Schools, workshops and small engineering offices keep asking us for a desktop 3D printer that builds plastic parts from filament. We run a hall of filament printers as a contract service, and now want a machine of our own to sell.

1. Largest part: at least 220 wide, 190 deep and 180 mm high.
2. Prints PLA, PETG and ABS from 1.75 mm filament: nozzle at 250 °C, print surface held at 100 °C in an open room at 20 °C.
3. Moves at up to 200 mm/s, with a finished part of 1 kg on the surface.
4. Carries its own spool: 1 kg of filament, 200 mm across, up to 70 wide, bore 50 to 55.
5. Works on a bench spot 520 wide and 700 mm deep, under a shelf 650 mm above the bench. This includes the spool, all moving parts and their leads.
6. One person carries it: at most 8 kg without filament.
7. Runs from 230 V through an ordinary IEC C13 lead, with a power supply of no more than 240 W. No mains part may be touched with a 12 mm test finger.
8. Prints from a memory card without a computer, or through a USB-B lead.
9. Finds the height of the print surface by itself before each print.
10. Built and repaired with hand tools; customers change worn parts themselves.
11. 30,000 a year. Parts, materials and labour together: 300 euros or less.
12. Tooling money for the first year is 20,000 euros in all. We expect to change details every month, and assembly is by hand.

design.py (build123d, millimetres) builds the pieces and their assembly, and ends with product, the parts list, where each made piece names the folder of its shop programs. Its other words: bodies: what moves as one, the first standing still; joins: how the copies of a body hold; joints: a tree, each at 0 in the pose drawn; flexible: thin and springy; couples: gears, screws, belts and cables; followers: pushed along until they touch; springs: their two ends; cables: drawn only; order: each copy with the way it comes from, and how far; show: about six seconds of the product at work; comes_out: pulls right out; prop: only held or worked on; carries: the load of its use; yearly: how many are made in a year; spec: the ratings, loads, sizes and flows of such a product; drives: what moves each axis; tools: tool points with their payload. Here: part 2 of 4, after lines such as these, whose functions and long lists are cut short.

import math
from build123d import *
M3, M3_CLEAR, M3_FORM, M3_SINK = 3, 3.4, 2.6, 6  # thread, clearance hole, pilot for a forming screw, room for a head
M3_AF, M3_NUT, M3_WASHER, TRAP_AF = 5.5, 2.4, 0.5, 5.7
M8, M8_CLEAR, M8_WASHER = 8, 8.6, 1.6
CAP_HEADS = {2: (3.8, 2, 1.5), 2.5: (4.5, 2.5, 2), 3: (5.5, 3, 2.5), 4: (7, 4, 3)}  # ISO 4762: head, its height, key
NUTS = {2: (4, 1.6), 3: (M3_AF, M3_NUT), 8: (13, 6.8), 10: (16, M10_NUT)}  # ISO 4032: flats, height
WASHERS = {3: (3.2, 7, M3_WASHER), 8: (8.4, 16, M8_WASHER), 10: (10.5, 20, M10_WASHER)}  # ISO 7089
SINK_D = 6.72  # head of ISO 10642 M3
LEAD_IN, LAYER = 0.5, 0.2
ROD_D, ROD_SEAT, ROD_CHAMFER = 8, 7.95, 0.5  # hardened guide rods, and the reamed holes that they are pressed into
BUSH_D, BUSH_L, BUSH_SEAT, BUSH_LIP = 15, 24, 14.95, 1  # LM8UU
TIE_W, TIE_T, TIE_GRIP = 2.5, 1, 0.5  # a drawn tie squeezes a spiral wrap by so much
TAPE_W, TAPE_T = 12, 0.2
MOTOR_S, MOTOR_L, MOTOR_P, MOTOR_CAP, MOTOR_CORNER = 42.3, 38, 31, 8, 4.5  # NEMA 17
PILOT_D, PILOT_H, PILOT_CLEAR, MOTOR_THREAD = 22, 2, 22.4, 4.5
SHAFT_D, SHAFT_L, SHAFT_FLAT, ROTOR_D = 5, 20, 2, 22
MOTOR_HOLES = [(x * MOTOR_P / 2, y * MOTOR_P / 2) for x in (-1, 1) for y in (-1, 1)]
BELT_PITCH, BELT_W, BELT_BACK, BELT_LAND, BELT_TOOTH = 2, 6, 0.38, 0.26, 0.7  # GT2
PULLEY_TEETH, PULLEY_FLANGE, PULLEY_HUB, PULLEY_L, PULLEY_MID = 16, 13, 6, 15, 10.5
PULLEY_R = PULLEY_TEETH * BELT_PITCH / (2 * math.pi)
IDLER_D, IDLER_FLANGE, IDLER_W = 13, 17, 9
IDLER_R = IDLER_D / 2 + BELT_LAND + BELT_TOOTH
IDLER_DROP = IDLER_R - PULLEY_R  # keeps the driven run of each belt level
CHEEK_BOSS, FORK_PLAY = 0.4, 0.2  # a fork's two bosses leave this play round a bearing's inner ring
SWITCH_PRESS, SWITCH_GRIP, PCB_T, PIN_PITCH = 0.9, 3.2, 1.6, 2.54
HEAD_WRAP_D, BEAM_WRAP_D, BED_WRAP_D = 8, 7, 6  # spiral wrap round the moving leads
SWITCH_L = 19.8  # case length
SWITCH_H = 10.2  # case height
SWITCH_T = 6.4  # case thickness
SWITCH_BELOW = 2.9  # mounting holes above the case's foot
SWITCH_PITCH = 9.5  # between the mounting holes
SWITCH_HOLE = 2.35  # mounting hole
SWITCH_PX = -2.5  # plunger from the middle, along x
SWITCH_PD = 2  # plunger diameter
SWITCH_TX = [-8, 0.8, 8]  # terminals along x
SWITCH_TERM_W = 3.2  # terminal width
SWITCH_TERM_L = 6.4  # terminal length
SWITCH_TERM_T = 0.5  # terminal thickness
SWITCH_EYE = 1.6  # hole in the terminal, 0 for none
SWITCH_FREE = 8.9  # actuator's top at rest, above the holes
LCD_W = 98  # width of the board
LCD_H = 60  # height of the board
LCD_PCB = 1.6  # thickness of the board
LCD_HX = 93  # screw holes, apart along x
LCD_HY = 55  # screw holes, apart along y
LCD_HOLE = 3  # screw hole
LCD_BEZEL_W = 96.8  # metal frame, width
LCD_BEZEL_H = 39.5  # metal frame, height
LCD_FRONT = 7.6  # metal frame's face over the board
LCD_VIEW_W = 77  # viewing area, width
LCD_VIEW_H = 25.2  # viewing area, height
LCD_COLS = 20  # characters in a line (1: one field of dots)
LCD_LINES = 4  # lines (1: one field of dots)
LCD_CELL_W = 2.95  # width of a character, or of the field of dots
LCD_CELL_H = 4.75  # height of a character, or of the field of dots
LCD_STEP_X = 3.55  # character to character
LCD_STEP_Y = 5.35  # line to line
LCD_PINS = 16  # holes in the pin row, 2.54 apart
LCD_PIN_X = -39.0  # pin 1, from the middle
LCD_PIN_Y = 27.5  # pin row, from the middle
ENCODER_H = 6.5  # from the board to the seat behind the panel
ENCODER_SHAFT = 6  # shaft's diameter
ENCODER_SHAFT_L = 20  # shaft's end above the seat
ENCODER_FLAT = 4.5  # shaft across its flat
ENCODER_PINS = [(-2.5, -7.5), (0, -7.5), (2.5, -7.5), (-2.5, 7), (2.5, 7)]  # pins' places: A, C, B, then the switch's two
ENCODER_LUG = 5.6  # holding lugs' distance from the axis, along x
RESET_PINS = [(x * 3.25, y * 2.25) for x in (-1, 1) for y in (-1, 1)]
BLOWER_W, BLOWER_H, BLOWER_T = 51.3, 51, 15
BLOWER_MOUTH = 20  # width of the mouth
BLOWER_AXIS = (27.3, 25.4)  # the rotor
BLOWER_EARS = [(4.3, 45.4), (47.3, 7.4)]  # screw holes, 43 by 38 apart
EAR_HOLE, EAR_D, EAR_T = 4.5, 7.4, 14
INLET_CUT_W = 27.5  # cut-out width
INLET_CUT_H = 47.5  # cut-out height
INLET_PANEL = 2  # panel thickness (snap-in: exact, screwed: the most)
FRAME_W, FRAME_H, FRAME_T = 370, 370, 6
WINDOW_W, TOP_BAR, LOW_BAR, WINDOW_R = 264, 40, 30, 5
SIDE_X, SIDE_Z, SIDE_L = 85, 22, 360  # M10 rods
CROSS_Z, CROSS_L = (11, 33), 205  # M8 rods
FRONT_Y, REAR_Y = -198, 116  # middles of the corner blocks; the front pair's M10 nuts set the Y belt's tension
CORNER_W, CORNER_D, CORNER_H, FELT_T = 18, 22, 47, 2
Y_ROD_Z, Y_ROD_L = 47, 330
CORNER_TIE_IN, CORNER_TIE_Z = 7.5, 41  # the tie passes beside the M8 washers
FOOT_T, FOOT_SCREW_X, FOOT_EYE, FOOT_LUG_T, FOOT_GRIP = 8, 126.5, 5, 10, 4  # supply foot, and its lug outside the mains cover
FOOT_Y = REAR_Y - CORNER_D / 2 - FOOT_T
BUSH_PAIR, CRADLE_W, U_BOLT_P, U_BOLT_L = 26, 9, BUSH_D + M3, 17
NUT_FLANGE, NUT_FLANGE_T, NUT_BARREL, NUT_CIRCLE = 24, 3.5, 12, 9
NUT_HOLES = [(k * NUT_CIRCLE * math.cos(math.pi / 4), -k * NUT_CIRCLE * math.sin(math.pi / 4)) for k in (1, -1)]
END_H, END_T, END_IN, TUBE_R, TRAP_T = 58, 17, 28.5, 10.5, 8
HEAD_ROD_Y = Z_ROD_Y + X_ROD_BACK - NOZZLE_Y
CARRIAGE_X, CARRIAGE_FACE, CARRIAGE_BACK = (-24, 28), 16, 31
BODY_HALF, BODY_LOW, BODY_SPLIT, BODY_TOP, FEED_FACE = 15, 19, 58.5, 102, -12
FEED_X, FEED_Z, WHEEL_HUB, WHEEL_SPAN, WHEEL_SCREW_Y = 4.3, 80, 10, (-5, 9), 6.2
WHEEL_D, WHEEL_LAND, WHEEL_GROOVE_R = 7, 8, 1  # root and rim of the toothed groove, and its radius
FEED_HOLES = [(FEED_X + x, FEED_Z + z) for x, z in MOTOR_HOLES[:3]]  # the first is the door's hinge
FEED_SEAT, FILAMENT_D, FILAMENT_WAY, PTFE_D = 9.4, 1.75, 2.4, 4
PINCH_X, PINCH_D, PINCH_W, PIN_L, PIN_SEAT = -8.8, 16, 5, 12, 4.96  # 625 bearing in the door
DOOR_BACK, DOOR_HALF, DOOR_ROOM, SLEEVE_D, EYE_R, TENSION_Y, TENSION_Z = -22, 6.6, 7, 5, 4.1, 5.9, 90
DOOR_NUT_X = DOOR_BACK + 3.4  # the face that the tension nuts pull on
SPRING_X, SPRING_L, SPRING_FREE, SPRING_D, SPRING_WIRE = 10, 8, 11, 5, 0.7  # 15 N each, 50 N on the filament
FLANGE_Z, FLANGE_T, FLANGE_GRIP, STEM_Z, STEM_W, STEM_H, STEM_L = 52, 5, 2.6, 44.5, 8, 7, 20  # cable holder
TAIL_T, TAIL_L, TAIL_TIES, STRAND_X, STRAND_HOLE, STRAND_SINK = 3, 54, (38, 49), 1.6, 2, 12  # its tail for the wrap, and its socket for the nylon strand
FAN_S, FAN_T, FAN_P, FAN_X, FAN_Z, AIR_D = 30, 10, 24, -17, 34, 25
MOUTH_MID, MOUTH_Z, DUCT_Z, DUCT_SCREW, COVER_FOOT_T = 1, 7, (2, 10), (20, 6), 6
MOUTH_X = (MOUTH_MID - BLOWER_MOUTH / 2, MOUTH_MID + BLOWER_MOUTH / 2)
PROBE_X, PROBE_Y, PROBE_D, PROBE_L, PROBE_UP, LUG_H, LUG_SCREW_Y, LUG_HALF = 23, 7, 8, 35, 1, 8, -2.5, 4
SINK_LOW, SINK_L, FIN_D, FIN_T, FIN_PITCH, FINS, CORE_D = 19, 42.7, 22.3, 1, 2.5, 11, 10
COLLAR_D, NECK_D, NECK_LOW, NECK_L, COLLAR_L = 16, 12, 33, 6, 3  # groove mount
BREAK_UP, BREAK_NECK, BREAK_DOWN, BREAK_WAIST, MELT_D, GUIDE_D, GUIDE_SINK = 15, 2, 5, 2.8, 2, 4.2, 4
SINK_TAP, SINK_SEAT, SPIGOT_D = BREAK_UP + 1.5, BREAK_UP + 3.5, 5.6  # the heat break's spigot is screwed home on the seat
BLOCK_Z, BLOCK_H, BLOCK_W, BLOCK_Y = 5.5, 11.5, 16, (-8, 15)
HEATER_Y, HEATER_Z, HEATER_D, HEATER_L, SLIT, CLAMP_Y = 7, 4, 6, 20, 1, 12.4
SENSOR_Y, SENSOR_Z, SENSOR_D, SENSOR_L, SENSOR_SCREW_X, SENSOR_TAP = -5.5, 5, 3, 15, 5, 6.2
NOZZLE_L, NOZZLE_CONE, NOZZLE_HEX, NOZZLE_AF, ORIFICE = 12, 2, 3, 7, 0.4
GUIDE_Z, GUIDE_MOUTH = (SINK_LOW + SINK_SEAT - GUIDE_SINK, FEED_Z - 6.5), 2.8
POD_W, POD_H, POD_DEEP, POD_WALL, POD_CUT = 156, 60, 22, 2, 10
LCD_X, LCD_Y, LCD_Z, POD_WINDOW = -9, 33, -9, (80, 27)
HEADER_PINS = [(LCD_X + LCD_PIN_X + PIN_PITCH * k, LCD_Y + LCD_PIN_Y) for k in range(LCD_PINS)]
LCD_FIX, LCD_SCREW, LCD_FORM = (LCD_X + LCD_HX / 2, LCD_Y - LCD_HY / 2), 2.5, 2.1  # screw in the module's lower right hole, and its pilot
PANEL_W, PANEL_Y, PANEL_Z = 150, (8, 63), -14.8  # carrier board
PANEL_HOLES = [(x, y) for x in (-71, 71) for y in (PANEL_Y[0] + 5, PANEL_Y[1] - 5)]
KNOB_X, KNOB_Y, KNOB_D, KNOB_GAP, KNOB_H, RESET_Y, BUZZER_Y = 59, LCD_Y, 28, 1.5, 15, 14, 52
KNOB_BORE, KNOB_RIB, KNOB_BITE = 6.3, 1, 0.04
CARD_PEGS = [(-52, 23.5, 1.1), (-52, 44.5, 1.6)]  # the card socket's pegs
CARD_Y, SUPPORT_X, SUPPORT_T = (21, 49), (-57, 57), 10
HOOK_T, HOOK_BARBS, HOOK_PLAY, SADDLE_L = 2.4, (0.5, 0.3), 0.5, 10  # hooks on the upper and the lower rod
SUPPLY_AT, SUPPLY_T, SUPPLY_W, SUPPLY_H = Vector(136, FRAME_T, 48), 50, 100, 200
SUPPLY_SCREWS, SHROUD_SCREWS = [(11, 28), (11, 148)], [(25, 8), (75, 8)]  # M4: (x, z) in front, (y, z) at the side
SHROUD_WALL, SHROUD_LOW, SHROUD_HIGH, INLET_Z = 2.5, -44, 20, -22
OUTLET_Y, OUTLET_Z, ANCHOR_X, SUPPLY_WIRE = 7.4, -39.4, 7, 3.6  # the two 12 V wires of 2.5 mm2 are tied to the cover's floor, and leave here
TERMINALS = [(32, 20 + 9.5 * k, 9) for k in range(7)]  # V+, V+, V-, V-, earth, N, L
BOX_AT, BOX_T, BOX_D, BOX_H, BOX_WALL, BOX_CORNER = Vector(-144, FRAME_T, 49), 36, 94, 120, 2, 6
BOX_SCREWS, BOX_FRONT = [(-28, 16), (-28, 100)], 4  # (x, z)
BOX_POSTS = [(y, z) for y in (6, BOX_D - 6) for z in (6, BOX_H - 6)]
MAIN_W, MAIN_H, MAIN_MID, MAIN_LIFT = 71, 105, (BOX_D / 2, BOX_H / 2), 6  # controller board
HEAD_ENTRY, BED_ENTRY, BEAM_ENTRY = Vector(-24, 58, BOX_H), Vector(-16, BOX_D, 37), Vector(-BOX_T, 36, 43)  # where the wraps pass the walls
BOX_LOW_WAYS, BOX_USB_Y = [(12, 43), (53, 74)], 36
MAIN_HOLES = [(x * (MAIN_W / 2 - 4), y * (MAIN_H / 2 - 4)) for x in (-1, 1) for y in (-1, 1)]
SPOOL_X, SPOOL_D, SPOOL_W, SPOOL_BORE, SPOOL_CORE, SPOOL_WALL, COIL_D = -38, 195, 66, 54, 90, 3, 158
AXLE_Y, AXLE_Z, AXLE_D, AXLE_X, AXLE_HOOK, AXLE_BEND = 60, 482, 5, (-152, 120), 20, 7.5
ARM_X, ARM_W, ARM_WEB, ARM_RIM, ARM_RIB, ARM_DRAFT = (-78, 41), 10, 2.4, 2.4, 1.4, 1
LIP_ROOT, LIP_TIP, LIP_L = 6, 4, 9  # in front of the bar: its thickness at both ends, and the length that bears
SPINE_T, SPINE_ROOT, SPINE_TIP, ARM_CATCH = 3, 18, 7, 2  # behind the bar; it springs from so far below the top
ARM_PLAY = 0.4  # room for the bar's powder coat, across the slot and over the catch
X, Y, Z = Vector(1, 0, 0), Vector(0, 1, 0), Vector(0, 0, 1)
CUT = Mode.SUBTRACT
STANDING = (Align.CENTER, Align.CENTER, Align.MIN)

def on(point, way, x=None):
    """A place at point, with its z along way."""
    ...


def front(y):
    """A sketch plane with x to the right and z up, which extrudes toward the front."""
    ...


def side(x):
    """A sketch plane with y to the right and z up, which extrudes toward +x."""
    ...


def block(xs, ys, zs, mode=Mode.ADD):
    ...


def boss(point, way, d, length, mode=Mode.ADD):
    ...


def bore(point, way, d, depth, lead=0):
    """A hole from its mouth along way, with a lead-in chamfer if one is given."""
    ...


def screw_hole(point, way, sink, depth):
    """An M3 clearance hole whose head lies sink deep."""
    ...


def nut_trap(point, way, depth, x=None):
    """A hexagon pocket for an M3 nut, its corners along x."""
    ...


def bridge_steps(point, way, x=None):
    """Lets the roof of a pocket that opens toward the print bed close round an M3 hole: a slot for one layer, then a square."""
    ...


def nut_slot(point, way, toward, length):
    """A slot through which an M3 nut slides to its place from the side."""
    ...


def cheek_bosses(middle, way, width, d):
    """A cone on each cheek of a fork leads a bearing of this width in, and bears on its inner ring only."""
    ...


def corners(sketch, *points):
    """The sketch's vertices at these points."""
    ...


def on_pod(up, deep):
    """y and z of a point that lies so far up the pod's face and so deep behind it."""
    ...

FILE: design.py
def make_idler_door():
    (hinge_x, hinge_z), top, fork = FEED_HOLES[0], TENSION_Z + 4.5, PINCH_W + FORK_PLAY + 2 * CHEEK_BOSS
    heel = [(DOOR_BACK, hinge_z + 7.5), (hinge_x - 3.2, hinge_z - 2.4)]  # rests on the body when the door is open
    with BuildPart() as door:
        with BuildSketch(front(DOOR_HALF)):
            Polygon(*heel, (hinge_x + 4, hinge_z), (PINCH_X + 4.6, FEED_Z - 5), (PINCH_X + 4.6, FEED_Z + 2),
                    (PINCH_X + 1, FEED_Z + 5), (DOOR_BACK + 5, FEED_Z + 5), (DOOR_BACK + 5, top), (DOOR_BACK, top), align=None)
            with Locations((hinge_x, hinge_z)):
                Circle(EYE_R)
        extrude(amount=DOOR_HALF + PIN_L / 2 + 2)
        block((DOOR_BACK, DOOR_BACK + 5), (-TENSION_Y - 4.1, TENSION_Y + 4.1), (TENSION_Z - 4.5, top))  # bar for the two tension nuts
        with BuildSketch(front(0)):  # the eye reaches to the motor's face
            Polygon(*heel, (hinge_x, hinge_z + EYE_R), (DOOR_BACK, hinge_z + 10), align=None)
            with Locations((hinge_x, hinge_z)):
                Circle(EYE_R)
        extrude(amount=-FEED_FACE - 0.3)
        bore((hinge_x, FEED_FACE, hinge_z), Y, SLEEVE_D + 0.3, DOOR_ROOM - FEED_FACE)
        with BuildSketch(front(fork / 2)):
            with Locations((PINCH_X, FEED_Z)):
                Circle(PINCH_D / 2 + 0.7)
                Rectangle(10, PINCH_D + 1.4, align=(Align.MIN, Align.CENTER))
        extrude(amount=fork, mode=CUT)
        cheek_bosses((PINCH_X, 0, FEED_Z), Y, PINCH_W, 7)
        bore((PINCH_X, DOOR_HALF, FEED_Z), -Y, PIN_SEAT, DOOR_HALF + PIN_L / 2, 0.3)  # blind; the body's wall shuts the pin in
        for y in (-TENSION_Y, TENSION_Y):
            bore((DOOR_BACK, y, TENSION_Z), X, M3_CLEAR, 5)
            nut_slot((DOOR_NUT_X, y, TENSION_Z), -X, Z, 10)
            bridge_steps((DOOR_NUT_X, y, TENSION_Z), X)
    return door.part


def make_fan_duct():
    """Ends flush with the blower's back, 7 from the heater block."""
    face, rear, (low, high), (screw_x, screw_z) = -BODY_HALF - BLOWER_T - 2, -BODY_HALF, DUCT_Z, DUCT_SCREW
    end = screw_x + (high - low) / 2
    with BuildPart() as duct:
        with BuildSketch(front(rear)) as bar:
            Polygon((-BODY_HALF, low), (end, low), (end, high), (-BODY_HALF, high), align=None)
            fillet(corners(bar, (end, high)), (high - low) / 2)
            chamfer(corners(bar, (end, low)), 2)
        extrude(amount=rear - face)
        chamfer(duct.edges().filter_by(Axis.Z).group_by(Axis.X)[0].sort_by(Axis.Y)[0], 1)
        block((MOUTH_X[0] - 0.2, MOUTH_X[1] + 0.2), (face + 1.8, rear), (MOUTH_Z, high), CUT)  # socket for the blower's mouth
        with BuildSketch(side(MOUTH_X[0] + 1.2)):  # the air turns down onto the print under the nozzle
            Polygon((face + 3.2, high), (face + 3.2, 6), (face + 6, low + 1.2), (rear - 3.8, low + 1.2), (rear - 3, low + 0.6), (rear - 3, low), (rear, low), (rear, 5.2), (rear - 1.2, 5.2),
                    (rear - 1.2, high), align=None)
        extrude(amount=BLOWER_MOUTH - 2.4, mode=CUT)
        with GridLocations(6.2, 0, 2, 1):  # vanes across the outlet
            with Locations((MOUTH_MID, rear, low)):
                Box(1.2, 6, MOUTH_Z - low, align=(Align.CENTER, Align.MAX, Align.MIN))
        screw_hole((screw_x, face, screw_z), Y, rear - face - EAR_T, rear - face)
    return duct.part


def make_cable_holder():
    """From the carriage's back. Its flange keeps the belt in its slot. Its stem passes under the spool's arms and takes the nylon strand,
    and the wrap is tied twice to its tail."""
    middle = STEM_Z - FLANGE_Z
    stem = (middle - STEM_H / 2, middle + STEM_H / 2)
    with BuildPart() as holder:
        block((-STEM_W / 2, 16), (0, FLANGE_T), (stem[0], 10))
        chamfer(holder.edges().filter_by(Axis.Y).group_by(Axis.X)[-1], 2)
        block((-STEM_W / 2, STEM_W / 2), (0, STEM_L), stem)
        block((-STEM_W / 2, TAIL_T - STEM_W / 2), (STEM_L, TAIL_L), stem)
        chamfer(holder.edges().group_by(Axis.Y)[-1].filter_by(Axis.X), 1.5)
        bore((STRAND_X, STEM_L, middle), -Y, STRAND_HOLE, STRAND_SINK, 0.3)
        screw_hole((0, FLANGE_T, 0), -Y, FLANGE_T - FLANGE_GRIP, FLANGE_T)
    return holder.part


def make_heat_sink():
    with BuildPart() as sink:
        Cylinder(CORE_D / 2, SINK_L, align=STANDING)
        with Locations(*[(0, 0, k * FIN_PITCH) for k in range(FINS)]):
            Cylinder(FIN_D / 2, FIN_T, align=STANDING)
        boss((0, 0, FINS * FIN_PITCH), Z, COLLAR_D, FIN_T)
        boss((0, 0, NECK_LOW), -Z, COLLAR_D, COLLAR_L)
        boss((0, 0, NECK_LOW), Z, NECK_D, NECK_L)
        boss((0, 0, SINK_L), -Z, COLLAR_D, SINK_L - NECK_LOW - NECK_L)
        bore((0, 0, 0), Z, GUIDE_D, SINK_L)
        bore((0, 0, 0), Z, 6, SINK_SEAT)
        bore((0, 0, 0), Z, 7, SINK_TAP)  # M7
    return sink.part


def make_heat_break():
    with BuildPart() as throat:
        Cylinder(3, BREAK_DOWN, align=STANDING)  # M6
        boss((0, 0, BREAK_DOWN), Z, BREAK_WAIST, BREAK_NECK)
        boss((0, 0, BREAK_DOWN + BREAK_NECK), Z, 7, BREAK_UP)  # M7
        top = BREAK_DOWN + BREAK_NECK + SINK_SEAT
        chamfer(throat.edges().group_by(Axis.Z)[0] + throat.edges().group_by(Axis.Z)[-1], 0.5)
        boss((0, 0, top), -Z, SPIGOT_D, SINK_SEAT - BREAK_UP)
        bore((0, 0, 0), Z, MELT_D, top)
        bore((0, 0, top), -Z, GUIDE_D, GUIDE_SINK)
    return throat.part


def make_heater_block():
    with BuildPart() as heater:
        block((-BLOCK_W / 2, BLOCK_W / 2), BLOCK_Y, (0, BLOCK_H))
        bore((0, 0, 0), Z, 6, BLOCK_H)  # M6 for nozzle and heat break
        bore((-BLOCK_W / 2, HEATER_Y, HEATER_Z), X, HEATER_D, BLOCK_W)
        bore((-BLOCK_W / 2, SENSOR_Y, SENSOR_Z), X, SENSOR_D + 0.1, BLOCK_W)
        block((-BLOCK_W / 2, BLOCK_W / 2), (HEATER_Y, BLOCK_Y[1]), (HEATER_Z - SLIT / 2, HEATER_Z + SLIT / 2), CUT)
        bore((0, CLAMP_Y, 0), Z, M3, BLOCK_H)
        bore((0, CLAMP_Y, 0), Z, M3_CLEAR - 0.2, HEATER_Z)
        bore((SENSOR_SCREW_X, SENSOR_Y, 0), Z, M3, SENSOR_TAP)
        bore((SENSOR_SCREW_X, SENSOR_Y, 0), Z, 2.5, SENSOR_TAP + 1)
    return heater.part


def make_nozzle():
    shoulder = NOZZLE_CONE + NOZZLE_HEX
    with BuildPart() as nozzle:
        with BuildSketch(Plane.XZ):
            Polygon((ORIFICE / 2, 0), (0.5, 0), (0.5 + NOZZLE_CONE, NOZZLE_CONE), (4, NOZZLE_CONE), (4, shoulder), (2.3, shoulder), (2.3, shoulder + 1.5), (3, shoulder + 1.5),
                    (3, NOZZLE_L - 0.5), (2.5, NOZZLE_L), (MELT_D / 2, NOZZLE_L), (MELT_D / 2, 1.3), (ORIFICE / 2, 0.8), align=None)  # M6
        revolve(axis=Axis.Z)
        with BuildSketch():
            RegularPolygon(NOZZLE_AF / 2, 6, major_radius=False)
        extrude(amount=NOZZLE_L, mode=Mode.INTERSECT)
    return nozzle.part


def make_drive_wheel():
    """From the filament's plane."""
    with BuildPart() as wheel:
        boss((0, 0, WHEEL_SPAN[0]), Z, WHEEL_LAND, WHEEL_SPAN[1] - WHEEL_SPAN[0])
        Torus(WHEEL_D / 2 + WHEEL_GROOVE_R, WHEEL_GROOVE_R, mode=CUT)
        boss((0, 0, WHEEL_SPAN[1]), -Z, WHEEL_HUB, 2 * (WHEEL_SPAN[1] - WHEEL_SCREW_Y))
        bore((0, 0, WHEEL_SPAN[0]), Z, SHAFT_D + 0.02, WHEEL_SPAN[1] - WHEEL_SPAN[0], 0.3)
        bore((0, 0, WHEEL_SCREW_Y), X, M3, WHEEL_HUB)
    return wheel.part


def make_tube(outer, inner, length):
    with BuildPart() as tube:
        Cylinder(outer / 2, length, align=STANDING)
        Hole(inner / 2)
    return tube.part


def make_guide_tube():
    """Its upper end is countersunk, so that a slant-cut tip finds the bore."""
    length = GUIDE_Z[1] - GUIDE_Z[0]
    with BuildPart() as tube:
        Cylinder(PTFE_D / 2, length, align=STANDING)
        with Locations((0, 0, length)):
            CounterSinkHole(MELT_D / 2, GUIDE_MOUTH / 2, counter_sink_angle=60)
    return tube.part


def make_tension_spring():
    return make_tube(SPRING_D, SPRING_D - 2 * SPRING_WIRE, SPRING_L)


# ================================================================ display pod
def make_display_cover():
    outline = [(0, 0), (0, POD_CUT - POD_DEEP), (POD_CUT, -POD_DEEP), (POD_H + POD_CUT, -POD_DEEP), (POD_H + POD_CUT, -POD_CUT), (POD_H, 0)]
    wall, slant = POD_WALL, POD_WALL * math.tan(math.pi / 8)
    with BuildPart() as cover:
        with BuildSketch(side(-POD_W / 2)):
            Polygon(*outline, align=None)
        extrude(amount=POD_W)
        chamfer([edge for edge in cover.edges() if edge.center().Z > -POD_CUT and (abs(edge.center().X) > 1 or edge.center().Y < 1)], 1.8)
        with BuildSketch(side(wall - POD_W / 2)):
            Polygon((wall, -wall), (wall, -POD_DEEP), (POD_H + POD_CUT - wall, -POD_DEEP), (POD_H + POD_CUT - wall, -POD_CUT - slant), (POD_H - slant, -wall), align=None)
        extrude(amount=POD_W - 2 * wall, mode=CUT)
        block((wall - POD_W / 2, POD_W / 2 - wall), (0, wall), (POD_CUT - POD_DEEP - 1, -POD_DEEP), CUT)  # blunts the lower wall's edge
        for x, y in PANEL_HOLES:  # posts for the board, the upper ones squared into the wall
            boss((x, y, -wall), -Z, 7, -PANEL_Z - PCB_T - wall)
            if y > LCD_Y:
                block((x - 3.5, x + 3.5), (y, y + 3.5), (-wall, PANEL_Z + PCB_T))
            bore((x, y, PANEL_Z + PCB_T), Z, M3_FORM, 8)
        boss((*LCD_FIX, -wall), -Z, 8, -LCD_Z - wall)  # post for the module
        bore((*LCD_FIX, LCD_Z), Z, LCD_FORM, -LCD_Z - wall)
        with BuildSketch(*[side(x + k * (SUPPORT_T / 2 + 1.2)) for x in SUPPORT_X for k in (-1, 1)]):  # ribs that locate the supports
            Polygon((POD_H + POD_CUT - 1, -POD_CUT), (PANEL_Y[1] + 1, -POD_CUT - 5), (PANEL_Y[1] + 1, -POD_DEEP), (POD_H + POD_CUT - 1, -POD_DEEP), align=None)
        extrude(amount=1, both=True)
        with Locations((LCD_X, LCD_Y, 0)):
            Box(*POD_WINDOW, 10, mode=CUT)
        with Locations((LCD_X, LCD_Y, LCD_Z + LCD_FRONT - 0.8)):  # the module's frame lies in this recess
            Box(LCD_BEZEL_W + 0.6, LCD_BEZEL_H + 0.6, 2, mode=CUT)
        with Locations((KNOB_X, KNOB_Y)):
            Hole(4.5)
        with Locations((KNOB_X, RESET_Y)):
            Hole(2.2)
        with Locations((KNOB_X, BUZZER_Y)):
            with GridLocations(2.4, 0, 5, 1):
                Box(1, 5, 2 * wall, mode=CUT)
        block((-POD_W / 2, wall - POD_W / 2), CARD_Y, (PANEL_Z + PCB_T, -POD_DEEP), CUT)  # the memory card goes in here
    return cover.part


def make_display_support():
    """From the upper front rod: a sprung hook on each front rod, and a channel round the board whose lower lip backs the module.
    The left support's side and the right one's saddle stop at the rods' nuts, so the pod can't slide."""
    low, high, face, back, lip = PANEL_Y[0] - 0.1, PANEL_Y[1] + 0.1, -PANEL_Z - PCB_T - 0.1, -PANEL_Z + 0.1, LCD_PCB - LCD_Z + 0.2
    at = lambda up, deep: (on_pod(up, deep)[0] - FRONT_Y, on_pod(up, deep)[1] - CROSS_Z[1])
    channel = [(17, 25), (15, 23.5), (low - 2.5, back - 0.7), (low - 2.5, face - 0.6), (low - 1.3, lip), (low + 1.5, lip), (low + 1.5, face), (low, face), (low, back), (low + 1.5, back), (low + 6, 19.5),
               (high - 7, 19.5), (high - 1.5, back), (high, back), (high, face), (high - 1.5, face), (high - 1.5, face - 1.8), (high + 3, face - 1.8), (high + 3, 25)]
    r, rod = M8 / 2 - 0.02, CROSS_Z[0] - CROSS_Z[1]
    crown = rod + r + HOOK_PLAY + HOOK_T
    finger = lambda z, barb: [(r + HOOK_T, z + 3), (r + HOOK_T, z - 5.5), (r + 0.7, z - 5.5), (r - barb, z - 2.5), (r - barb, z), (-r, z)]
    with BuildPart() as support:
        with BuildSketch(side(-SUPPORT_T / 2)):
            Polygon(*[at(*p) for p in channel], (-8, 8), (2, 8), *finger(0, HOOK_BARBS[0]), (-r, crown), (2.5, crown), *finger(rod, HOOK_BARBS[1]),
                    (-r, rod - 3), (-r - 1, rod - 5.5), (-r - 6, rod - 5.5), (-r - 12, -8), at(48, 25), align=None)
        extrude(amount=SUPPORT_T)
        block((0, SUPPORT_T / 2 + SADDLE_L), (-r - HOOK_T, 0), (rod, crown))
        with BuildSketch(side(-SUPPORT_T / 2)):
            Circle(r)
            with Locations((0, rod + HOOK_PLAY / 2)):
                SlotCenterToCenter(HOOK_PLAY, 2 * r, rotation=90)
        extrude(amount=SUPPORT_T + SADDLE_L, mode=CUT)
    return support.part


def make_knob():
    shaft_end, flat = PANEL_Z + PCB_T + ENCODER_H + ENCODER_SHAFT_L - KNOB_GAP, ENCODER_FLAT - ENCODER_SHAFT / 2
    with BuildPart() as knob:
        with BuildSketch(Plane.XZ):
            Polygon((0, 0), (KNOB_D / 2, 0), (KNOB_D / 2, 1.6), (7, 3), (5.5, KNOB_H - 1), (4.5, KNOB_H), (0, KNOB_H), align=None)
        revolve(axis=Axis.Z)
        with BuildSketch(side(-1.2)):  # fin for a fingertip
            Polygon((0, 0), (0, KNOB_H - 1), (-5, KNOB_H - 1), (1 - KNOB_D / 2, 5), (1 - KNOB_D / 2, 0), align=None)
        extrude(amount=2.4)
        bore((0, 0, 0), Z, KNOB_BORE, shaft_end, LEAD_IN)  # EC11 D shaft
        with BuildSketch(side(-KNOB_BORE / 2)):
            Polygon((KNOB_BORE / 2, shaft_end - 9.8), (KNOB_BORE / 2, shaft_end), (flat, shaft_end), (flat, shaft_end - 8), align=None)
        extrude(amount=KNOB_BORE)
        with BuildSketch(Plane.XY.offset(shaft_end)):  # three crush ribs press the shaft on its flat; fingers pull the knob off
            with PolarLocations((ENCODER_SHAFT + KNOB_RIB) / 2 - KNOB_BITE, 3, 170, 300):
                Circle(KNOB_RIB / 2)
        extrude(amount=2 * LEAD_IN - shaft_end)
    return knob.part


def make_display_board():
    with BuildPart() as board:
        with BuildSketch():
            with Locations((0, sum(PANEL_Y) / 2)):
                Rectangle(PANEL_W, PANEL_Y[1] - PANEL_Y[0])
            with Locations(*PANEL_HOLES):
                Circle(1.6, mode=CUT)
            with Locations(*HEADER_PINS, *[(KNOB_X + x, KNOB_Y + y) for x, y in ENCODER_PINS]):
                Circle(0.5, mode=CUT)
            with Locations(*[(KNOB_X + x, RESET_Y + y) for x, y in RESET_PINS]):
                Circle(0.55, mode=CUT)
            with Locations((KNOB_X - ENCODER_LUG, KNOB_Y), (KNOB_X + ENCODER_LUG, KNOB_Y)):
                Circle(1.3, mode=CUT)
            for x, y, d in CARD_PEGS:
                with Locations((x, y)):
                    Circle(d / 2, mode=CUT)
        extrude(amount=PCB_T)
    return board.part


# ================================================================ supply cover, controller
def make_supply_cover():
    """From the supply's lower front corner; its walls shut the mains wires off from the frame, and no screw ends among them."""
    wall, gap, lug = SHROUD_WALL, 0.2, Vector(FOOT_SCREW_X, FOOT_Y, SIDE_Z) - SUPPLY_AT
    with BuildPart() as cover:
        block((-wall, SUPPLY_T + gap + wall), (0, SUPPLY_W + gap + INLET_PANEL), (SHROUD_LOW, SHROUD_HIGH))
        chamfer(cover.edges().filter_by(Axis.Y).group_by(Axis.Z)[0], 2)
        block((0, SUPPLY_T + gap), (0, SUPPLY_W + gap), (SHROUD_LOW + wall, SHROUD_HIGH), CUT)
        block((0, SUPPLY_T + gap), (0.6, 2.2), (SHROUD_LOW, -gap))  # clears the tips of the Z foot's screws
        with Locations((SUPPLY_T / 2, SUPPLY_W, INLET_Z)):
            Box(INLET_CUT_H, 10, INLET_CUT_W, mode=CUT)  # IEC C14 with fuse and switch
        for y, z in SHROUD_SCREWS:
            bore((-wall, y, z), X, 4.5, wall)
        block((lug.X - FOOT_EYE - 1, 0), (lug.Y - FOOT_LUG_T, lug.Y), (SHROUD_LOW, lug.Z + FOOT_EYE + 1))  # lug for the supply foot
        bore(lug, -Y, M3_CLEAR, FOOT_LUG_T, LEAD_IN)
        nut_slot(lug - Y * FOOT_GRIP, -Y, Z, 10)
        with Locations((0, OUTLET_Y, OUTLET_Z)):
            Box(2 * wall, 2 * SUPPLY_WIRE + 0.6, SUPPLY_WIRE + 0.6, mode=CUT)
        with Locations(*[(ANCHOR_X, OUTLET_Y + k * (SUPPLY_WIRE + 0.7), SHROUD_LOW) for k in (-1, 1)]):
            Box(TIE_W + 1, 1.5, wall, align=STANDING, mode=CUT)
    return cover.part


def box_outline():
    with BuildSketch() as outline:
        Rectangle(BOX_D, BOX_H, align=Align.MIN)
        fillet(corners(outline, (BOX_D, 0), (BOX_D, BOX_H)), BOX_CORNER)
    return outline.sketch


def vent_slots(ys, zs, length):
    """Upright slots through a wall across x."""
    with BuildSketch(side(-2 * BOX_T)) as slots:
        with Locations(*[(y, z) for y in ys for z in zs]):
            SlotOverall(length, 3, rotation=90)
    extrude(slots.sketch, amount=2 * BOX_T, dir=X, mode=CUT)


def make_controller_box():
    """From the lower front corner of its floor; it opens toward -x."""
    outline, wall = box_outline(), BOX_WALL
    with BuildPart() as box:
        with BuildSketch(side(-BOX_T)):
            add(outline)
        extrude(amount=BOX_T)
        with BuildSketch(side(-BOX_T)):
            Polygon((BOX_FRONT, wall), (BOX_D - 6, wall), (BOX_D - wall, 6), (BOX_D - wall, BOX_H - 6), (BOX_D - 6, BOX_H - wall), (BOX_FRONT, BOX_H - wall), align=None)
            with Locations(*BOX_POSTS):
                Circle(3.5, mode=CUT)
                Rectangle(7, 8.2, mode=CUT)
        extrude(amount=BOX_T - wall, mode=CUT)
        for y, z in BOX_POSTS:
            bore((-BOX_T, y, z), X, M3_FORM, 10)
        for y, z in MAIN_HOLES:  # posts for the board
            boss((-wall, MAIN_MID[0] + y, MAIN_MID[1] + z), -X, 7, MAIN_LIFT)
            bore((-wall - MAIN_LIFT, MAIN_MID[0] + y, MAIN_MID[1] + z), X, M3_FORM, MAIN_LIFT + 1)
        for x, z in BOX_SCREWS:
            bore((x, 0, z), Y, M3_CLEAR, BOX_FRONT)
            nut_trap((x, BOX_FRONT, z), -Y, 2)
        vent_slots(range(25, 71, 9), (30, 60, 90), 22)
        for entry, way, d in ((HEAD_ENTRY, -Z, HEAD_WRAP_D), (BED_ENTRY, -Y, BED_WRAP_D)):  # each wrap slides into a notch; the tie behind it takes a pull
            with BuildSketch(Plane(on(entry, way, -X))):
                with Locations((BOX_T / 2, 0)):
                    SlotCenterToCenter(BOX_T, d + 0.3)
            extrude(amount=wall, mode=CUT)
        for ys in BOX_LOW_WAYS:  # motor, supply and display leads
            block((-BOX_T, -11), ys, (0, wall), CUT)
        block((-BOX_T, 0), (BOX_LOW_WAYS[0][1], BOX_LOW_WAYS[1][0]), (-4, 0))  # stiffens the tongue between them
        with BuildSketch(Plane.XY.offset(BOX_H)):  # USB B plug; the gable prints without support
            Polygon((-9, BOX_USB_Y - 7), (-9, BOX_USB_Y + 7), (-21, BOX_USB_Y + 7), (-28, BOX_USB_Y), (-21, BOX_USB_Y - 7), align=None)
        extrude(amount=-wall, mode=CUT)
    return box.part


def make_controller_door():
    outline = box_outline()
    with BuildPart() as door:
        with BuildSketch(side(-BOX_WALL)):
            add(outline)
            with Locations(*BOX_POSTS):
                Circle(M3_CLEAR / 2, mode=CUT)
            with Locations((BEAM_ENTRY.Y, BEAM_ENTRY.Z)):  # the beam's wrap is pushed up the narrower slot into its seat
                Circle(BEAM_WRAP_D / 2 + 0.15, mode=CUT)
                Rectangle(BEAM_WRAP_D - 1, BEAM_ENTRY.Z, align=(Align.CENTER, Align.MAX), mode=CUT)
        extrude(amount=BOX_WALL)
        vents = range(20, 75, 6)
        vent_slots(vents, (62, 90), 22)
        vent_slots([y for y in vents if abs(y - BEAM_ENTRY.Y) > BEAM_WRAP_D], (34,), 22)
    return door.part


def make_controller_board():
    with BuildPart() as board:
        with BuildSketch():
            Rectangle(MAIN_W, MAIN_H)
            with Locations(*MAIN_HOLES):
                Circle(1.6, mode=CUT)
        extrude(amount=PCB_T)
    return board.part


# ================================================================ spool holder
def arm_outline():
    """From the top front edge of the frame: a lip in front of the bar, a sprung spine behind it, and the eye for the axle.
    The lip's 30 degree lead-in is wider than the catch, so the arm goes on with a straight push."""
    y, z, back, under = AXLE_Y, AXLE_Z - FRAME_H, FRAME_T + ARM_PLAY, -TOP_BAR - ARM_PLAY
    lead, toe = ARM_CATCH + 0.5, -TOP_BAR - SPINE_TIP
    tip = -LIP_L - lead / math.tan(math.radians(30))
    return [(0, 0), (0, -LIP_L), (-lead, tip), (-LIP_TIP, tip), (-LIP_ROOT, 4), (y - 9, z + 2), (y - 3, z + 11), (y + 5, z + 10), (y + 9, z + 2), (y + 9, z - 1), (FRAME_T + 12, 0),
            (back + SPINE_T, -SPINE_ROOT), (back + SPINE_T, toe), (back + 0.8, toe), (back - ARM_CATCH, -TOP_BAR - 1.8), (back - ARM_CATCH, under), (back, under), (back, 0)]


def arm_pockets():
    """The bays between the arm's two rims and its cross ribs."""
    y, z, rim = AXLE_Y, AXLE_Z - FRAME_H, FRAME_T + ARM_PLAY + ARM_RIM
    near = lambda h: -LIP_ROOT + (y - 9 + LIP_ROOT) * (h - 4) / (z - 2) + ARM_RIM * 1.1
    far = lambda h: FRAME_T + 12 + (y + 9 - FRAME_T - 12) * h / (z - 1) - ARM_RIM * 1.1
    levels = [4 + k * (z - 12) / 4 for k in range(5)]
    bays = [[(near(a), a), (far(a), a), (far(b - ARM_RIB), b - ARM_RIB), (near(b - ARM_RIB), b - ARM_RIB)] for a, b in zip(levels, levels[1:])]
    eye = [(near(levels[-1]), levels[-1]), (far(levels[-1]), levels[-1]), (y + 6.4, z + 0.8), (y + 3.3, z + 7.8), (y - 1.9, z + 8.4), (y - 6.5, z + 1.4)]
    return bays + [eye, [(rim, 1.6), (rim, 4 - SPINE_ROOT), (FRAME_T + 9.4, 0.6), (FRAME_T + 9.4, 1.6)]]


def make_spool_arm():
    with BuildPart() as arm:
        with BuildSketch(side(0)):
            Polygon(*arm_outline(), align=None)
            with Locations((AXLE_Y, AXLE_Z - FRAME_H)):
                Circle(AXLE_D / 2 + 0.05, mode=CUT)
        extrude(amount=ARM_W / 2, taper=ARM_DRAFT / 2)
        with BuildSketch(side(ARM_W / 2)) as bays:
            for bay in arm_pockets():
                Polygon(*bay, align=None)
            fillet([corner for corner in bays.vertices() if ARM_RIM < corner.Y < AXLE_Z - FRAME_H - 10], 1.2)
            with Locations((AXLE_Y, AXLE_Z - FRAME_H)):
                Circle(AXLE_D / 2 + 2, mode=CUT)
            with Locations((0.3 - LIP_ROOT / 2, -1.2)):  # cores the lip's root
                SlotCenterToCenter(5, 1.6, rotation=90)
        extrude(amount=(ARM_WEB - ARM_W) / 2, taper=ARM_DRAFT, mode=CUT)
        mirror(about=Plane.YZ)
    return arm.part


def make_spool_axle():
    length = AXLE_X[1] - AXLE_X[0]
    with BuildPart() as axle:
        with BuildLine() as path:
            FilletPolyline((0, 0, 0), (length, 0, 0), (length, 0, -AXLE_HOOK), radius=AXLE_BEND)
        with BuildSketch(Plane.YZ):
            Circle(AXLE_D / 2)
        sweep(path=path.line)
        chamfer(axle.faces().filter_by(GeomType.PLANE).edges(), 0.5)
    return axle.part


# ================================================================ bought parts
def key_socket(z, af, depth):
    with BuildSketch(Plane.XY.offset(z)) as socket:
        RegularPolygon(af / 2, 6, major_radius=False)
    extrude(socket.sketch, amount=-depth, mode=CUT)


def make_cap_screw(d, length):
    head, high, key = CAP_HEADS[d]
    with BuildPart() as screw:
        Cylinder(head / 2, high, align=STANDING)
        boss((0, 0, 0), -Z, d, length)
        chamfer(screw.edges().group_by(Axis.Z)[0] + screw.edges().group_by(Axis.Z)[-1], 0.1 * d)
        key_socket(high, key, 0.55 * d)
    return screw.part


def make_button_screw(d, length):
    with BuildPart() as screw:
        with BuildSketch(Plane.XZ):
            with BuildLine():
                Polyline((0.39 * d, 0.55 * d), (0, 0.55 * d), (0, -length), (0.4 * d, -length), (d / 2, 0.1 * d - length), (d / 2, 0), (0.95 * d, 0), (0.95 * d, 0.08 * d))
                RadiusArc((0.95 * d, 0.08 * d), (0.39 * d, 0.55 * d), -d)
            make_face()
        revolve(axis=Axis.Z)
        key_socket(0.55 * d, d / 2 + 0.5, 0.35 * d)
    return screw.part


def make_sunk_screw(length):
    with BuildPart() as screw:
        with BuildSketch(Plane.XZ):
            Polygon((0, 0), (SINK_D / 2, 0), (1.5, 1.5 - SINK_D / 2), (1.5, 0.3 - length), (1.2, -length), (0, -length), align=None)
        revolve(axis=Axis.Z)
        key_socket(0, 2, 1.3)
    return screw.part


def make_set_screw(length):
    with BuildPart() as screw:
        boss((0, 0, 0), -Z, M3, length)
        chamfer(screw.edges().group_by(Axis.Z)[0], 0.35)
        key_socket(0, 1.5, 1.2)
    return screw.part


def make_nut(d, locking=False):
    af, high = NUTS[d]
    with BuildPart() as nut:
        with BuildSketch():
            RegularPolygon(af / 2, 6, major_radius=False)
        extrude(amount=high)
        with BuildSketch(Plane.XZ):
            Polygon((0, 0), (af / 2 - 0.05, 0), (0.6 * af, 0.07 * af), (0.6 * af, high - 0.07 * af), (af / 2 - 0.05, high), (0, high), align=None)
        revolve(axis=Axis.Z, mode=Mode.INTERSECT)
        if locking:
            with Locations((0, 0, high)):
                Cone(2.6, 2.2, 1.6, align=STANDING)
        Hole(d / 2)
    return nut.part

def make_standoff(length):
    with BuildPart() as standoff:
        Cylinder(0.59 * M3_AF, length, align=STANDING)
        chamfer(standoff.edges().filter_by(GeomType.CIRCLE), 0.08 * M3_AF)  # turned ends, which cut the hexagon's corners
        with BuildSketch():
            RegularPolygon(M3_AF / 2, 6, major_radius=False, rotation=30)
        extrude(amount=length, mode=Mode.INTERSECT)
        Hole(M3 / 2)
    return standoff.part


def make_washer(d):
    inner, outer, thick = WASHERS[d]
    return make_tube(outer, inner, thick)


def make_pin(d, length, edge):
    with BuildPart() as pin:
        Cylinder(d / 2, length, align=STANDING)
        chamfer(pin.edges().filter_by(GeomType.CIRCLE), edge)
    return pin.part


def make_threaded_rod(d, length):
    with BuildPart() as rod:
        boss((0, 0, 0), -Z, d, length)
        chamfer(rod.edges().filter_by(GeomType.CIRCLE), 0.6)
    return rod.part


def make_felt():
    with BuildPart() as felt:
        Box(CORNER_W - 2, CORNER_D - 2, FELT_T, align=STANDING)
    return felt.part


def make_bush():
    with BuildPart() as bush:
        Cylinder(BUSH_D / 2, BUSH_L, align=STANDING)
        chamfer(bush.edges().filter_by(GeomType.CIRCLE), 0.3)
        for z in (3.25, BUSH_L - 4.35):  # grooves for retaining rings
            bore((0, 0, z), Z, BUSH_D + 1, 1.1)
            boss((0, 0, z), Z, 14.3, 1.1)
        bore((0, 0, 0), Z, 12.2, 0.45)  # the wipers lie a little inside the sleeve
        bore((0, 0, BUSH_L), -Z, 12.2, 0.45)
        Hole(ROD_D / 2 + 0.02)
    return bush.part


def make_u_bolt():
    r = U_BOLT_P / 2
    with BuildPart() as bolt:
        with BuildLine(Plane.XZ) as path:
            Line((-r, U_BOLT_L), (-r, 0))
            ThreePointArc((-r, 0), (0, -r), (r, 0))
            Line((r, 0), (r, U_BOLT_L))
        with BuildSketch(Plane.XY.offset(U_BOLT_L)):
            with Locations((-r, 0)):
                Circle(M3 / 2)
        sweep(path=path.line)
    return bolt.part


def make_corner_tie():
    """Round the guide rod and through the corner block; from the rod's axis."""
    low, shoulder, half = CORNER_TIE_Z - Y_ROD_Z, FELT_T + CORNER_H - Y_ROD_Z, CORNER_W / 2
    with BuildPart() as tie:
        with BuildSketch(front(TIE_W / 2)):
            for grow, mode in ((TIE_T, Mode.ADD), (0, CUT)):
                Polygon((-half - grow, low - grow), (half + grow, low - grow), (half + grow, shoulder + grow * 0.8), (0.7, ROD_D / 2 + grow), (-0.7, ROD_D / 2 + grow), (-half - grow, shoulder + grow * 0.8), align=None, mode=mode)
        extrude(amount=TIE_W)
        block((half + 0.5, half + 4), (-2.3, 2.3), (low + 2.5, low + 7))
    return tie.part


def make_bush_tie():
    """Round a bearing and through the carriage; from the rod's axis."""
    r, reach = BUSH_D / 2, HEAD_ROD_Y - CARRIAGE_FACE - 1.4
    with BuildPart() as tie:
        with BuildSketch(side(-TIE_W / 2)):
            Circle(r + TIE_T)
            Rectangle(reach + TIE_T, 2 * (r + TIE_T), align=(Align.MAX, Align.CENTER))
            Circle(r, mode=CUT)
            Rectangle(reach, 2 * r, align=(Align.MAX, Align.CENTER), mode=CUT)
        extrude(amount=TIE_W)
        block((-2.3, 2.3), (r + 0.3, r + 3.6), (-2.5, 2.5))
    return tie.part


def make_lead_tie(wide, high, corner):
    """Round leads, and what they are tied to, that fill so much room; they run along z."""
    with BuildPart() as tie:
        with BuildSketch():
            RectangleRounded(wide + 2 * TIE_T, high + 2 * TIE_T, corner + TIE_T)
            RectangleRounded(wide, high, corner, mode=CUT)
        extrude(amount=TIE_W / 2, both=True)
        block((wide / 2 + 0.3, wide / 2 + 3.6), (-2.3, 2.3), (-TIE_W / 2, 4.6 - TIE_W / 2))
    return tie.part


def make_wrap_tie(d, seat):
    """Round a spiral wrap, which it squeezes, and the seat that the wrap lies on; from the wrap's axis. seat lists the corners of its section, toward +x."""
    back, middle = max(x for x, y in seat), sum(y for x, y in seat) / len(seat)
    with BuildSketch() as loop:
        Circle(d / 2 - TIE_GRIP)
        Polygon(*seat, align=None)
        make_hull()
    with BuildPart() as tie:
        with BuildSketch():
            offset(loop.sketch, TIE_T)
            add(loop.sketch, mode=CUT)
        extrude(amount=TIE_W / 2, both=True)
        block((back + 0.3, back + 3.6), (middle - 2.3, middle + 2.3), (-TIE_W / 2, 4.6 - TIE_W / 2))
    return tie.part


def tongue_section(near, far, wide):
    return [(near, -wide / 2), (far, -wide / 2), (far, wide / 2), (near, wide / 2)]


def stator_section(x, y):
    """The corners of a motor's laminations, whose middle lies at x, y."""
    half, flat = MOTOR_S / 2, MOTOR_S / 2 - MOTOR_CORNER - 1
    quarters = [(half, -flat), (half, flat), (flat, half), (-flat, half)]
    return [(x + k * u, y + k * v) for k in (1, -1) for u, v in quarters]


def motor_slice(top, tall, corner):
    with BuildSketch(Plane.XY.offset(top)) as square:
        Rectangle(MOTOR_S, MOTOR_S)
        chamfer(square.vertices(), corner)
    extrude(square.sketch, amount=-tall)


def make_motor_case(shaft):
    """Two end caps and the laminated stator; the face lies on z = 0 and the leads leave at -y."""
    with BuildPart() as case:
        motor_slice(0, MOTOR_CAP, MOTOR_CORNER - 1)
        motor_slice(-MOTOR_CAP, MOTOR_L - 2 * MOTOR_CAP, MOTOR_CORNER + 1)
        motor_slice(MOTOR_CAP - MOTOR_L, MOTOR_CAP, MOTOR_CORNER - 1)
        Cylinder(PILOT_D / 2, PILOT_H, align=STANDING)
        bore((0, 0, PILOT_H), -Z, shaft + 0.1, MOTOR_L + PILOT_H)
        bore((0, 0, -MOTOR_CAP), -Z, ROTOR_D + 0.4, MOTOR_L - 2 * MOTOR_CAP)
        for x, y in MOTOR_HOLES:
            bore((x, y, 0), -Z, M3, MOTOR_THREAD)
            bore((x, y, -MOTOR_L), Z, 5.6, 2.2)
        block((-3.5, 3.5), (-MOTOR_S / 2, 2 - MOTOR_S / 2), (3 - MOTOR_L, 7 - MOTOR_L), CUT)
    return case.part


def make_motor_screws():
    with BuildPart() as screws:
        for x, y in MOTOR_HOLES:
            boss((x, y, 2.2 - MOTOR_L), -Z, 5.2, 2)
            with Locations((x, y, 0.2 - MOTOR_L)):
                Box(3, 0.7, 2, mode=CUT)
                Box(0.7, 3, 2, mode=CUT)
    return screws.part


def make_motor_rotor(shaft, length, flat=True):
    with BuildPart() as rotor:
        boss((0, 0, 1 - MOTOR_L), Z, shaft, MOTOR_L - 1 + length)
        chamfer(rotor.edges().group_by(Axis.Z)[-1], 0.08 * shaft)
        boss((0, 0, -MOTOR_CAP - 0.1), -Z, ROTOR_D, MOTOR_L - 2 * MOTOR_CAP - 0.2)
        if flat:
            block((SHAFT_FLAT, shaft), (-shaft, shaft), (PILOT_H + 1, length), CUT)
    return rotor.part


def make_lead_nut():
    """Tr8 x 2, one start; from the underside of its flange."""
    with BuildPart() as nut:
        Cylinder(NUT_FLANGE / 2, NUT_FLANGE_T, align=STANDING)
        boss((0, 0, 0), -Z, NUT_BARREL, TRAP_T)
        chamfer(nut.edges().group_by(Axis.Z)[0], LEAD_IN)
        Hole(ROD_D / 2)
        with Locations(*NUT_HOLES):
            Hole(1.6)
    return nut.part


def make_pulley():
    tips = PULLEY_R - BELT_LAND
    with BuildPart() as pulley:
        Cylinder(PULLEY_FLANGE / 2, PULLEY_HUB + 1, align=STANDING)
        boss((0, 0, PULLEY_L), -Z, PULLEY_FLANGE, 1)
        with BuildSketch(Plane.XY.offset(PULLEY_HUB + 1)):
            Circle(tips)
            with PolarLocations(tips, PULLEY_TEETH):
                Polygon((0.3, 0.8), (-0.75, 0.42), (-0.75, -0.42), (0.3, -0.8), align=None, mode=CUT)
        extrude(amount=PULLEY_L - PULLEY_HUB - 2)
        Hole(SHAFT_D / 2)
        bore((0, 0, PULLEY_HUB / 2), X, M3, PULLEY_FLANGE)
    return pulley.part


def make_idler_wheel():
    with BuildPart() as wheel:
        Cylinder(IDLER_D / 2, IDLER_W - 0.6)
        for k in (-1, 1):
            boss((0, 0, k * (IDLER_W / 2 - 0.3)), Z * -k, IDLER_FLANGE, 0.9)
        Hole(2.65)
        Cylinder(3.55, 3.1, mode=CUT)
    return wheel.part


def make_idler_hub():
    with BuildPart() as hub:
        Cylinder(2.6, IDLER_W)
        Cylinder(3.5, 3)
        Hole(M3 / 2)
    return hub.part


def make_belt(span):
    """Round a pulley at the origin and an idler span further along x; the driven run lies level on top."""
    idler = Vector(span, -IDLER_DROP)
    tilt = 2 * math.atan2(IDLER_DROP, span)
    wrap = (PULLEY_R * (math.pi - tilt), IDLER_R * (math.pi + tilt))
    length = 2 * span + sum(wrap)

    def point(s, out):
        """So far along the pitch line from the top of the pulley, and so far outside it."""
        ray = lambda angle, r: Vector(-math.sin(angle), math.cos(angle)) * (r + out)
        s %= length
        if s < wrap[0]:
            return ray(s / PULLEY_R, PULLEY_R)
        if s < wrap[0] + span:
            return ray(math.pi - tilt, PULLEY_R) + Vector(math.cos(tilt), -math.sin(tilt)) * (s - wrap[0])
        if s < length - span:
            return idler + ray(math.pi - tilt + (s - wrap[0] - span) / IDLER_R, IDLER_R)
        return Vector(length - s, PULLEY_R + out)

    count = round(length / BELT_PITCH)
    tooth = [(-0.6, 0), (-0.3, BELT_TOOTH), (0.3, BELT_TOOTH), (0.6, 0)]
    marks = [0, wrap[0] / 2, wrap[0], wrap[0] + span, wrap[0] + span + wrap[1] / 2, length - span]
    back = [point(s, BELT_BACK) for s in marks]
    with BuildPart() as belt:
        with BuildSketch():
            with BuildLine():
                ThreePointArc(*back[:3])
                Line(*back[2:4])
                ThreePointArc(*back[3:])
                Line(back[-1], back[0])
            make_face()
            Polygon(*[point(k * length / count + s, -BELT_LAND - deep) for k in range(count) for s, deep in tooth], align=None, mode=CUT)
        extrude(amount=BELT_W / 2, both=True)
    return belt.part


def make_fan_frame():
    with BuildPart() as frame:
        with BuildSketch():
            RectangleRounded(FAN_S, FAN_S, 2.5)
            Circle(13.8, mode=CUT)
            with GridLocations(FAN_P, FAN_P, 2, 2):
                Circle(1.6, mode=CUT)
        extrude(amount=FAN_T)
        with BuildSketch():
            Circle(8)
            with PolarLocations(11, 3, -90):
                Rectangle(7, 3)
        extrude(amount=1.8)
        Cylinder(1.5, 7, align=STANDING)
    return frame.part


def make_fan_rotor():
    with BuildPart() as rotor:
        with PolarLocations(10, 7):
            with Locations(Location((0, 0, 5.8), (40, 0, 0))):
                Box(7, 8.5, 0.7)
        boss((0, 0, 2), Z, 26.6, 7.5, Mode.INTERSECT)
        boss((0, 0, 1.9), Z, 16, 7.6)
        bore((0, 0, 0), Z, 3.1, 7.1)
    return rotor.part


def make_blower_case():
    """From the rotor's axis. Its back lies on z = 0, its inlet looks along +z, and its mouth along -y."""
    left, low = (-size for size in BLOWER_AXIS)
    mouth, right, top = left + BLOWER_MOUTH, left + BLOWER_W, low + BLOWER_H
    with BuildPart() as case:
        for wall, mode in ((0, Mode.ADD), (1.2, CUT)):
            with BuildSketch(Plane.XY.offset(wall)):
                with BuildLine():
                    crest, cut_off = (0, top - wall), (mouth - wall, wall - 20.5)
                    outer = RadiusArc((left + wall, 0), crest, 26.5 - wall)
                    middle = RadiusArc(crest, (right - wall, 0), 24.8 - wall)
                    RadiusArc(middle @ 1, cut_off, 22.8 - wall)
                    Polyline(cut_off, (mouth - wall, low - wall), (left + wall, low - wall), outer @ 0)
                make_face()
            extrude(amount=BLOWER_T - 2 * wall, mode=mode)
            if not wall:
                for x, y in BLOWER_EARS:
                    ear = Vector(left + x, low + y)
                    boss(ear, Z, EAR_D, EAR_T)
                    boss(ear * 0.88, Z, EAR_D, EAR_T)
                    bore(ear, Z, EAR_HOLE, EAR_T)
                    bore(ear + Z * EAR_T, Z, M3_SINK, 2)
        bore((0, 0, BLOWER_T), -Z, 32, 2)
        Cylinder(1.5, 10, align=STANDING)
    return case.part


def make_blower_rotor():
    with BuildPart() as rotor:
        boss((0, 0, 1.3), Z, 39, 1)
        boss((0, 0, 1.3), Z, 22, 12.5)
        with BuildSketch(Plane.XY.offset(2.3)):
            with PolarLocations(17, 23):
                Rectangle(4.6, 0.7, rotation=25)
        extrude(amount=10.8)
        bore((0, 0, 0), Z, 3.1, 10.1)
    return rotor.part


def make_probe():
    with BuildPart() as probe:
        Cylinder(3.4, 4, align=STANDING)
        boss((0, 0, 4), Z, PROBE_D, PROBE_L - 4)  # M8 x 1, whose crests bite into the clamp
    return probe.part


def make_pinch_ring(outer):
    """One ring of the 625 bearing."""
    return make_tube(PINCH_D, 8.6, PINCH_W) if outer else make_tube(8.5, 5, PINCH_W)


def make_tape(length, wide, high):
    """Along x under the bed, over what is so wide and high."""
    with BuildPart() as tape:
        with BuildSketch(side(-length / 2)):
            Rectangle(TAPE_W, TAPE_T, align=(Align.CENTER, Align.MAX))
            for grow, mode in ((TAPE_T, Mode.ADD), (0, CUT)):
                half, low = wide / 2 + grow, -high - grow
                Polygon((-half + low, 0), (-half, low), (half, low), (half - low, 0), align=None, mode=mode)
        extrude(amount=length)
    return tape.part


def make_bed_sensor():
    tape = make_tape(TAPE_W, 2, 1.5)
    with BuildPart() as sensor:
        add(tape)
        boss((-3, 0, -0.85), X, 1.6, 6)
    return sensor.part


def make_pin_header():
    """Carries the display module over its board; from the board's top."""
    with BuildPart() as header:
        Box(LCD_PINS * PIN_PITCH, PIN_PITCH, LCD_Z - LCD_PCB - PANEL_Z - PCB_T, align=STANDING)
        with Locations((0, 0, 1.25)):
            with GridLocations(PIN_PITCH, 0, LCD_PINS, 1):
                Box(0.64, 0.64, 8)
    return header.part


def make_supply_case():
    """From its lower front corner; the base plate, with two rows of cooling slots, looks toward the bed."""
    t, w, h = SUPPLY_T, SUPPLY_W, SUPPLY_H
    with BuildPart() as case:
        block((0, t), (0, w), (0, h))
        block((25, t), (3, w - 3), (0, 18), CUT)  # the terminals stand in this step
        block((3, t - 1), (3, w - 3), (19, h - 1), CUT)
        with BuildSketch(side(0)):
            with Locations((w / 2, h / 2 + 4)):
                with GridLocations(w - 24, 6.5, 2, 24):
                    Rectangle(16, 3)
        extrude(amount=3, mode=CUT)
        with BuildSketch(side(0)):  # flush heads of the screws that hold its works
            with Locations((w / 2 + 2, 69), (w / 2 + 2, 136), (8, h - 9), (w - 8, h - 9)):
                Circle(3.2)
                Circle(2.8, mode=CUT)
                Rectangle(3.2, 0.7)
                Rectangle(0.7, 3.2)
        extrude(amount=0.8, mode=CUT)
        with BuildSketch(side(t - 1)):  # perforated lid
            with Locations((w / 2, h / 2 + 10)):
                with GridLocations(9, 28, 9, 6):
                    Rectangle(4, 22)
        extrude(amount=1, mode=CUT)
        with BuildSketch(Plane.XY.offset(h - 1)):
            with Locations((t / 2 + 2, w / 2)):
                with GridLocations(0, 9, 1, 8):
                    Rectangle(24, 4)
        extrude(amount=1, mode=CUT)
        for x, z in SUPPLY_SCREWS:
            boss((x, 0, z), Y, 8, 6)
            bore((x, 0, z), Y, 4, 6)
        for y, z in SHROUD_SCREWS:
            bore((0, y, z), X, 4, 7)
    return case.part


def make_supply_works():
    """Board, transformer, capacitors and terminal strip inside the case."""
    with BuildPart() as works:
        block((3, 5), (7, SUPPLY_W - 4), (20, SUPPLY_H - 16))
        block((5, 40), (30, 70), (85, 125))
        for y in (25, 50, 75):
            boss((5, y, 160), X, 22, 36)
            boss((5, y, 45), X, 14, 26)
        block((25, TERMINALS[0][0] - 2), (TERMINALS[0][1] - 6, TERMINALS[-1][1] + 6), (3, 16))
        for x, y, z in TERMINALS:
            boss((x - 2, y, z), X, 6, 2)
    return works.part


def make_spool():
    half, wall = SPOOL_W / 2, SPOOL_WALL
    with BuildPart() as spool:
        with BuildSketch(Plane.XZ):
            profile = [(SPOOL_CORE / 2, half - wall), (SPOOL_D / 2, half - wall), (SPOOL_D / 2, half), (38, half), (38, half - 8), (SPOOL_BORE / 2, half - 8)]
            Polygon(*profile, *[(r, -z) for r, z in reversed(profile)], align=None)
            with Locations((35, 0)):
                Rectangle(15, SPOOL_W - 22, mode=CUT)
        revolve(axis=Axis.Z)
        with BuildSketch(Plane.XY.offset(half)):  # slots for the filament's end
            with PolarLocations(SPOOL_D / 2 - 11, 4, 28):
                SlotOverall(16, 5, rotation=90)
        extrude(amount=-wall, mode=CUT)
        with BuildSketch(Plane.XY.offset(-half)):  # window that shows how much is left
            with PolarLocations(68, 1, -84):
                SlotOverall(34, 8)
            with PolarLocations(SPOOL_D / 2 - 6, 2, 60, 46):
                Circle(2)
        extrude(amount=wall, mode=CUT)
    return spool.part


def make_coil():
    with BuildPart() as coil:
        Cylinder(COIL_D / 2, SPOOL_W - 2 * SPOOL_WALL)
        Hole(SPOOL_CORE / 2)
    return coil.part


def make_switch_case():
    top = SWITCH_H - SWITCH_BELOW
    with BuildPart() as case:
        with Locations((0, top - SWITCH_H / 2, SWITCH_T / 2)):
            Box(SWITCH_L, SWITCH_H, SWITCH_T)
        chamfer(case.edges().filter_by(Axis.Z), 0.4)
        with Locations((-SWITCH_PITCH / 2, 0, SWITCH_T / 2), (SWITCH_PITCH / 2, 0, SWITCH_T / 2)):
            Cylinder(SWITCH_HOLE / 2, SWITCH_T, mode=Mode.SUBTRACT)
        with Locations(Location((SWITCH_PX, top - 1, SWITCH_T / 2), (90, 0, 0))):
            Cylinder(SWITCH_PD / 2 + 0.05, 2.4, mode=Mode.SUBTRACT)  # the plunger's guide
        with BuildSketch(Plane.XY.offset(SWITCH_T - 1.2)):
            with Locations((0, top - SWITCH_H / 2)):
                Rectangle(SWITCH_L, SWITCH_H)
                Rectangle(SWITCH_L - 0.4, SWITCH_H - 0.4, mode=Mode.SUBTRACT)
        extrude(amount=0.15, mode=Mode.SUBTRACT)  # joint of case and cover
    return case.part


def make_switch_plunger():
    foot = SWITCH_H - SWITCH_BELOW - 1.2
    with BuildPart() as plunger:
        with Locations(Location((SWITCH_PX, (SWITCH_FREE + foot) / 2, SWITCH_T / 2), (90, 0, 0))):
            Cylinder(SWITCH_PD / 2, SWITCH_FREE - foot)
        fillet(plunger.edges().group_by(Axis.Y)[-1], SWITCH_PD / 5)
    return plunger.part


def make_switch_terminals():
    with BuildPart() as tabs:
        with Locations(*[(x, -SWITCH_BELOW - SWITCH_TERM_L / 2, SWITCH_T / 2) for x in SWITCH_TX]):
            Box(SWITCH_TERM_T, SWITCH_TERM_L, SWITCH_TERM_W)
        if SWITCH_EYE:
            with Locations(*[Location((x, -SWITCH_BELOW - SWITCH_TERM_L + 2.2, SWITCH_T / 2), (0, 90, 0)) for x in SWITCH_TX]):
                Cylinder(SWITCH_EYE / 2, 2, mode=Mode.SUBTRACT)
    return tabs.part


def make_lcd_board():
    with BuildPart() as board:
        with Locations((0, 0, -LCD_PCB / 2)):
            Box(LCD_W, LCD_H, LCD_PCB)
        with GridLocations(LCD_HX, LCD_HY, 2, 2):
            Hole(LCD_HOLE / 2)
        with Locations(*[(LCD_PIN_X + 2.54 * i, LCD_PIN_Y, 0) for i in range(LCD_PINS)]):
            Hole(0.5)
    return board.part


def make_lcd_bezel():
    with BuildPart() as bezel:
        with Locations((0, 0, LCD_FRONT / 2)):
            Box(LCD_BEZEL_W, LCD_BEZEL_H, LCD_FRONT)
        with Locations((0, 0, LCD_FRONT / 2 - 0.25)):
            Box(LCD_BEZEL_W - 1, LCD_BEZEL_H - 1, LCD_FRONT - 0.5, mode=Mode.SUBTRACT)
        with Locations((0, 0, LCD_FRONT)):
            Box(LCD_VIEW_W, LCD_VIEW_H, 2, mode=Mode.SUBTRACT)
    return bezel.part


def make_lcd_screen():
    with BuildPart() as screen:
        with Locations((0, 0, LCD_FRONT / 2 - 0.25)):
            Box(LCD_BEZEL_W - 1, LCD_BEZEL_H - 1, LCD_FRONT - 0.5)  # the glass and the light guide behind it
        with Locations((0, 0, LCD_FRONT - 0.5)):
            with GridLocations(LCD_STEP_X, LCD_STEP_Y, LCD_COLS, LCD_LINES):
                Box(LCD_CELL_W, LCD_CELL_H, 0.5)
    return screen.part
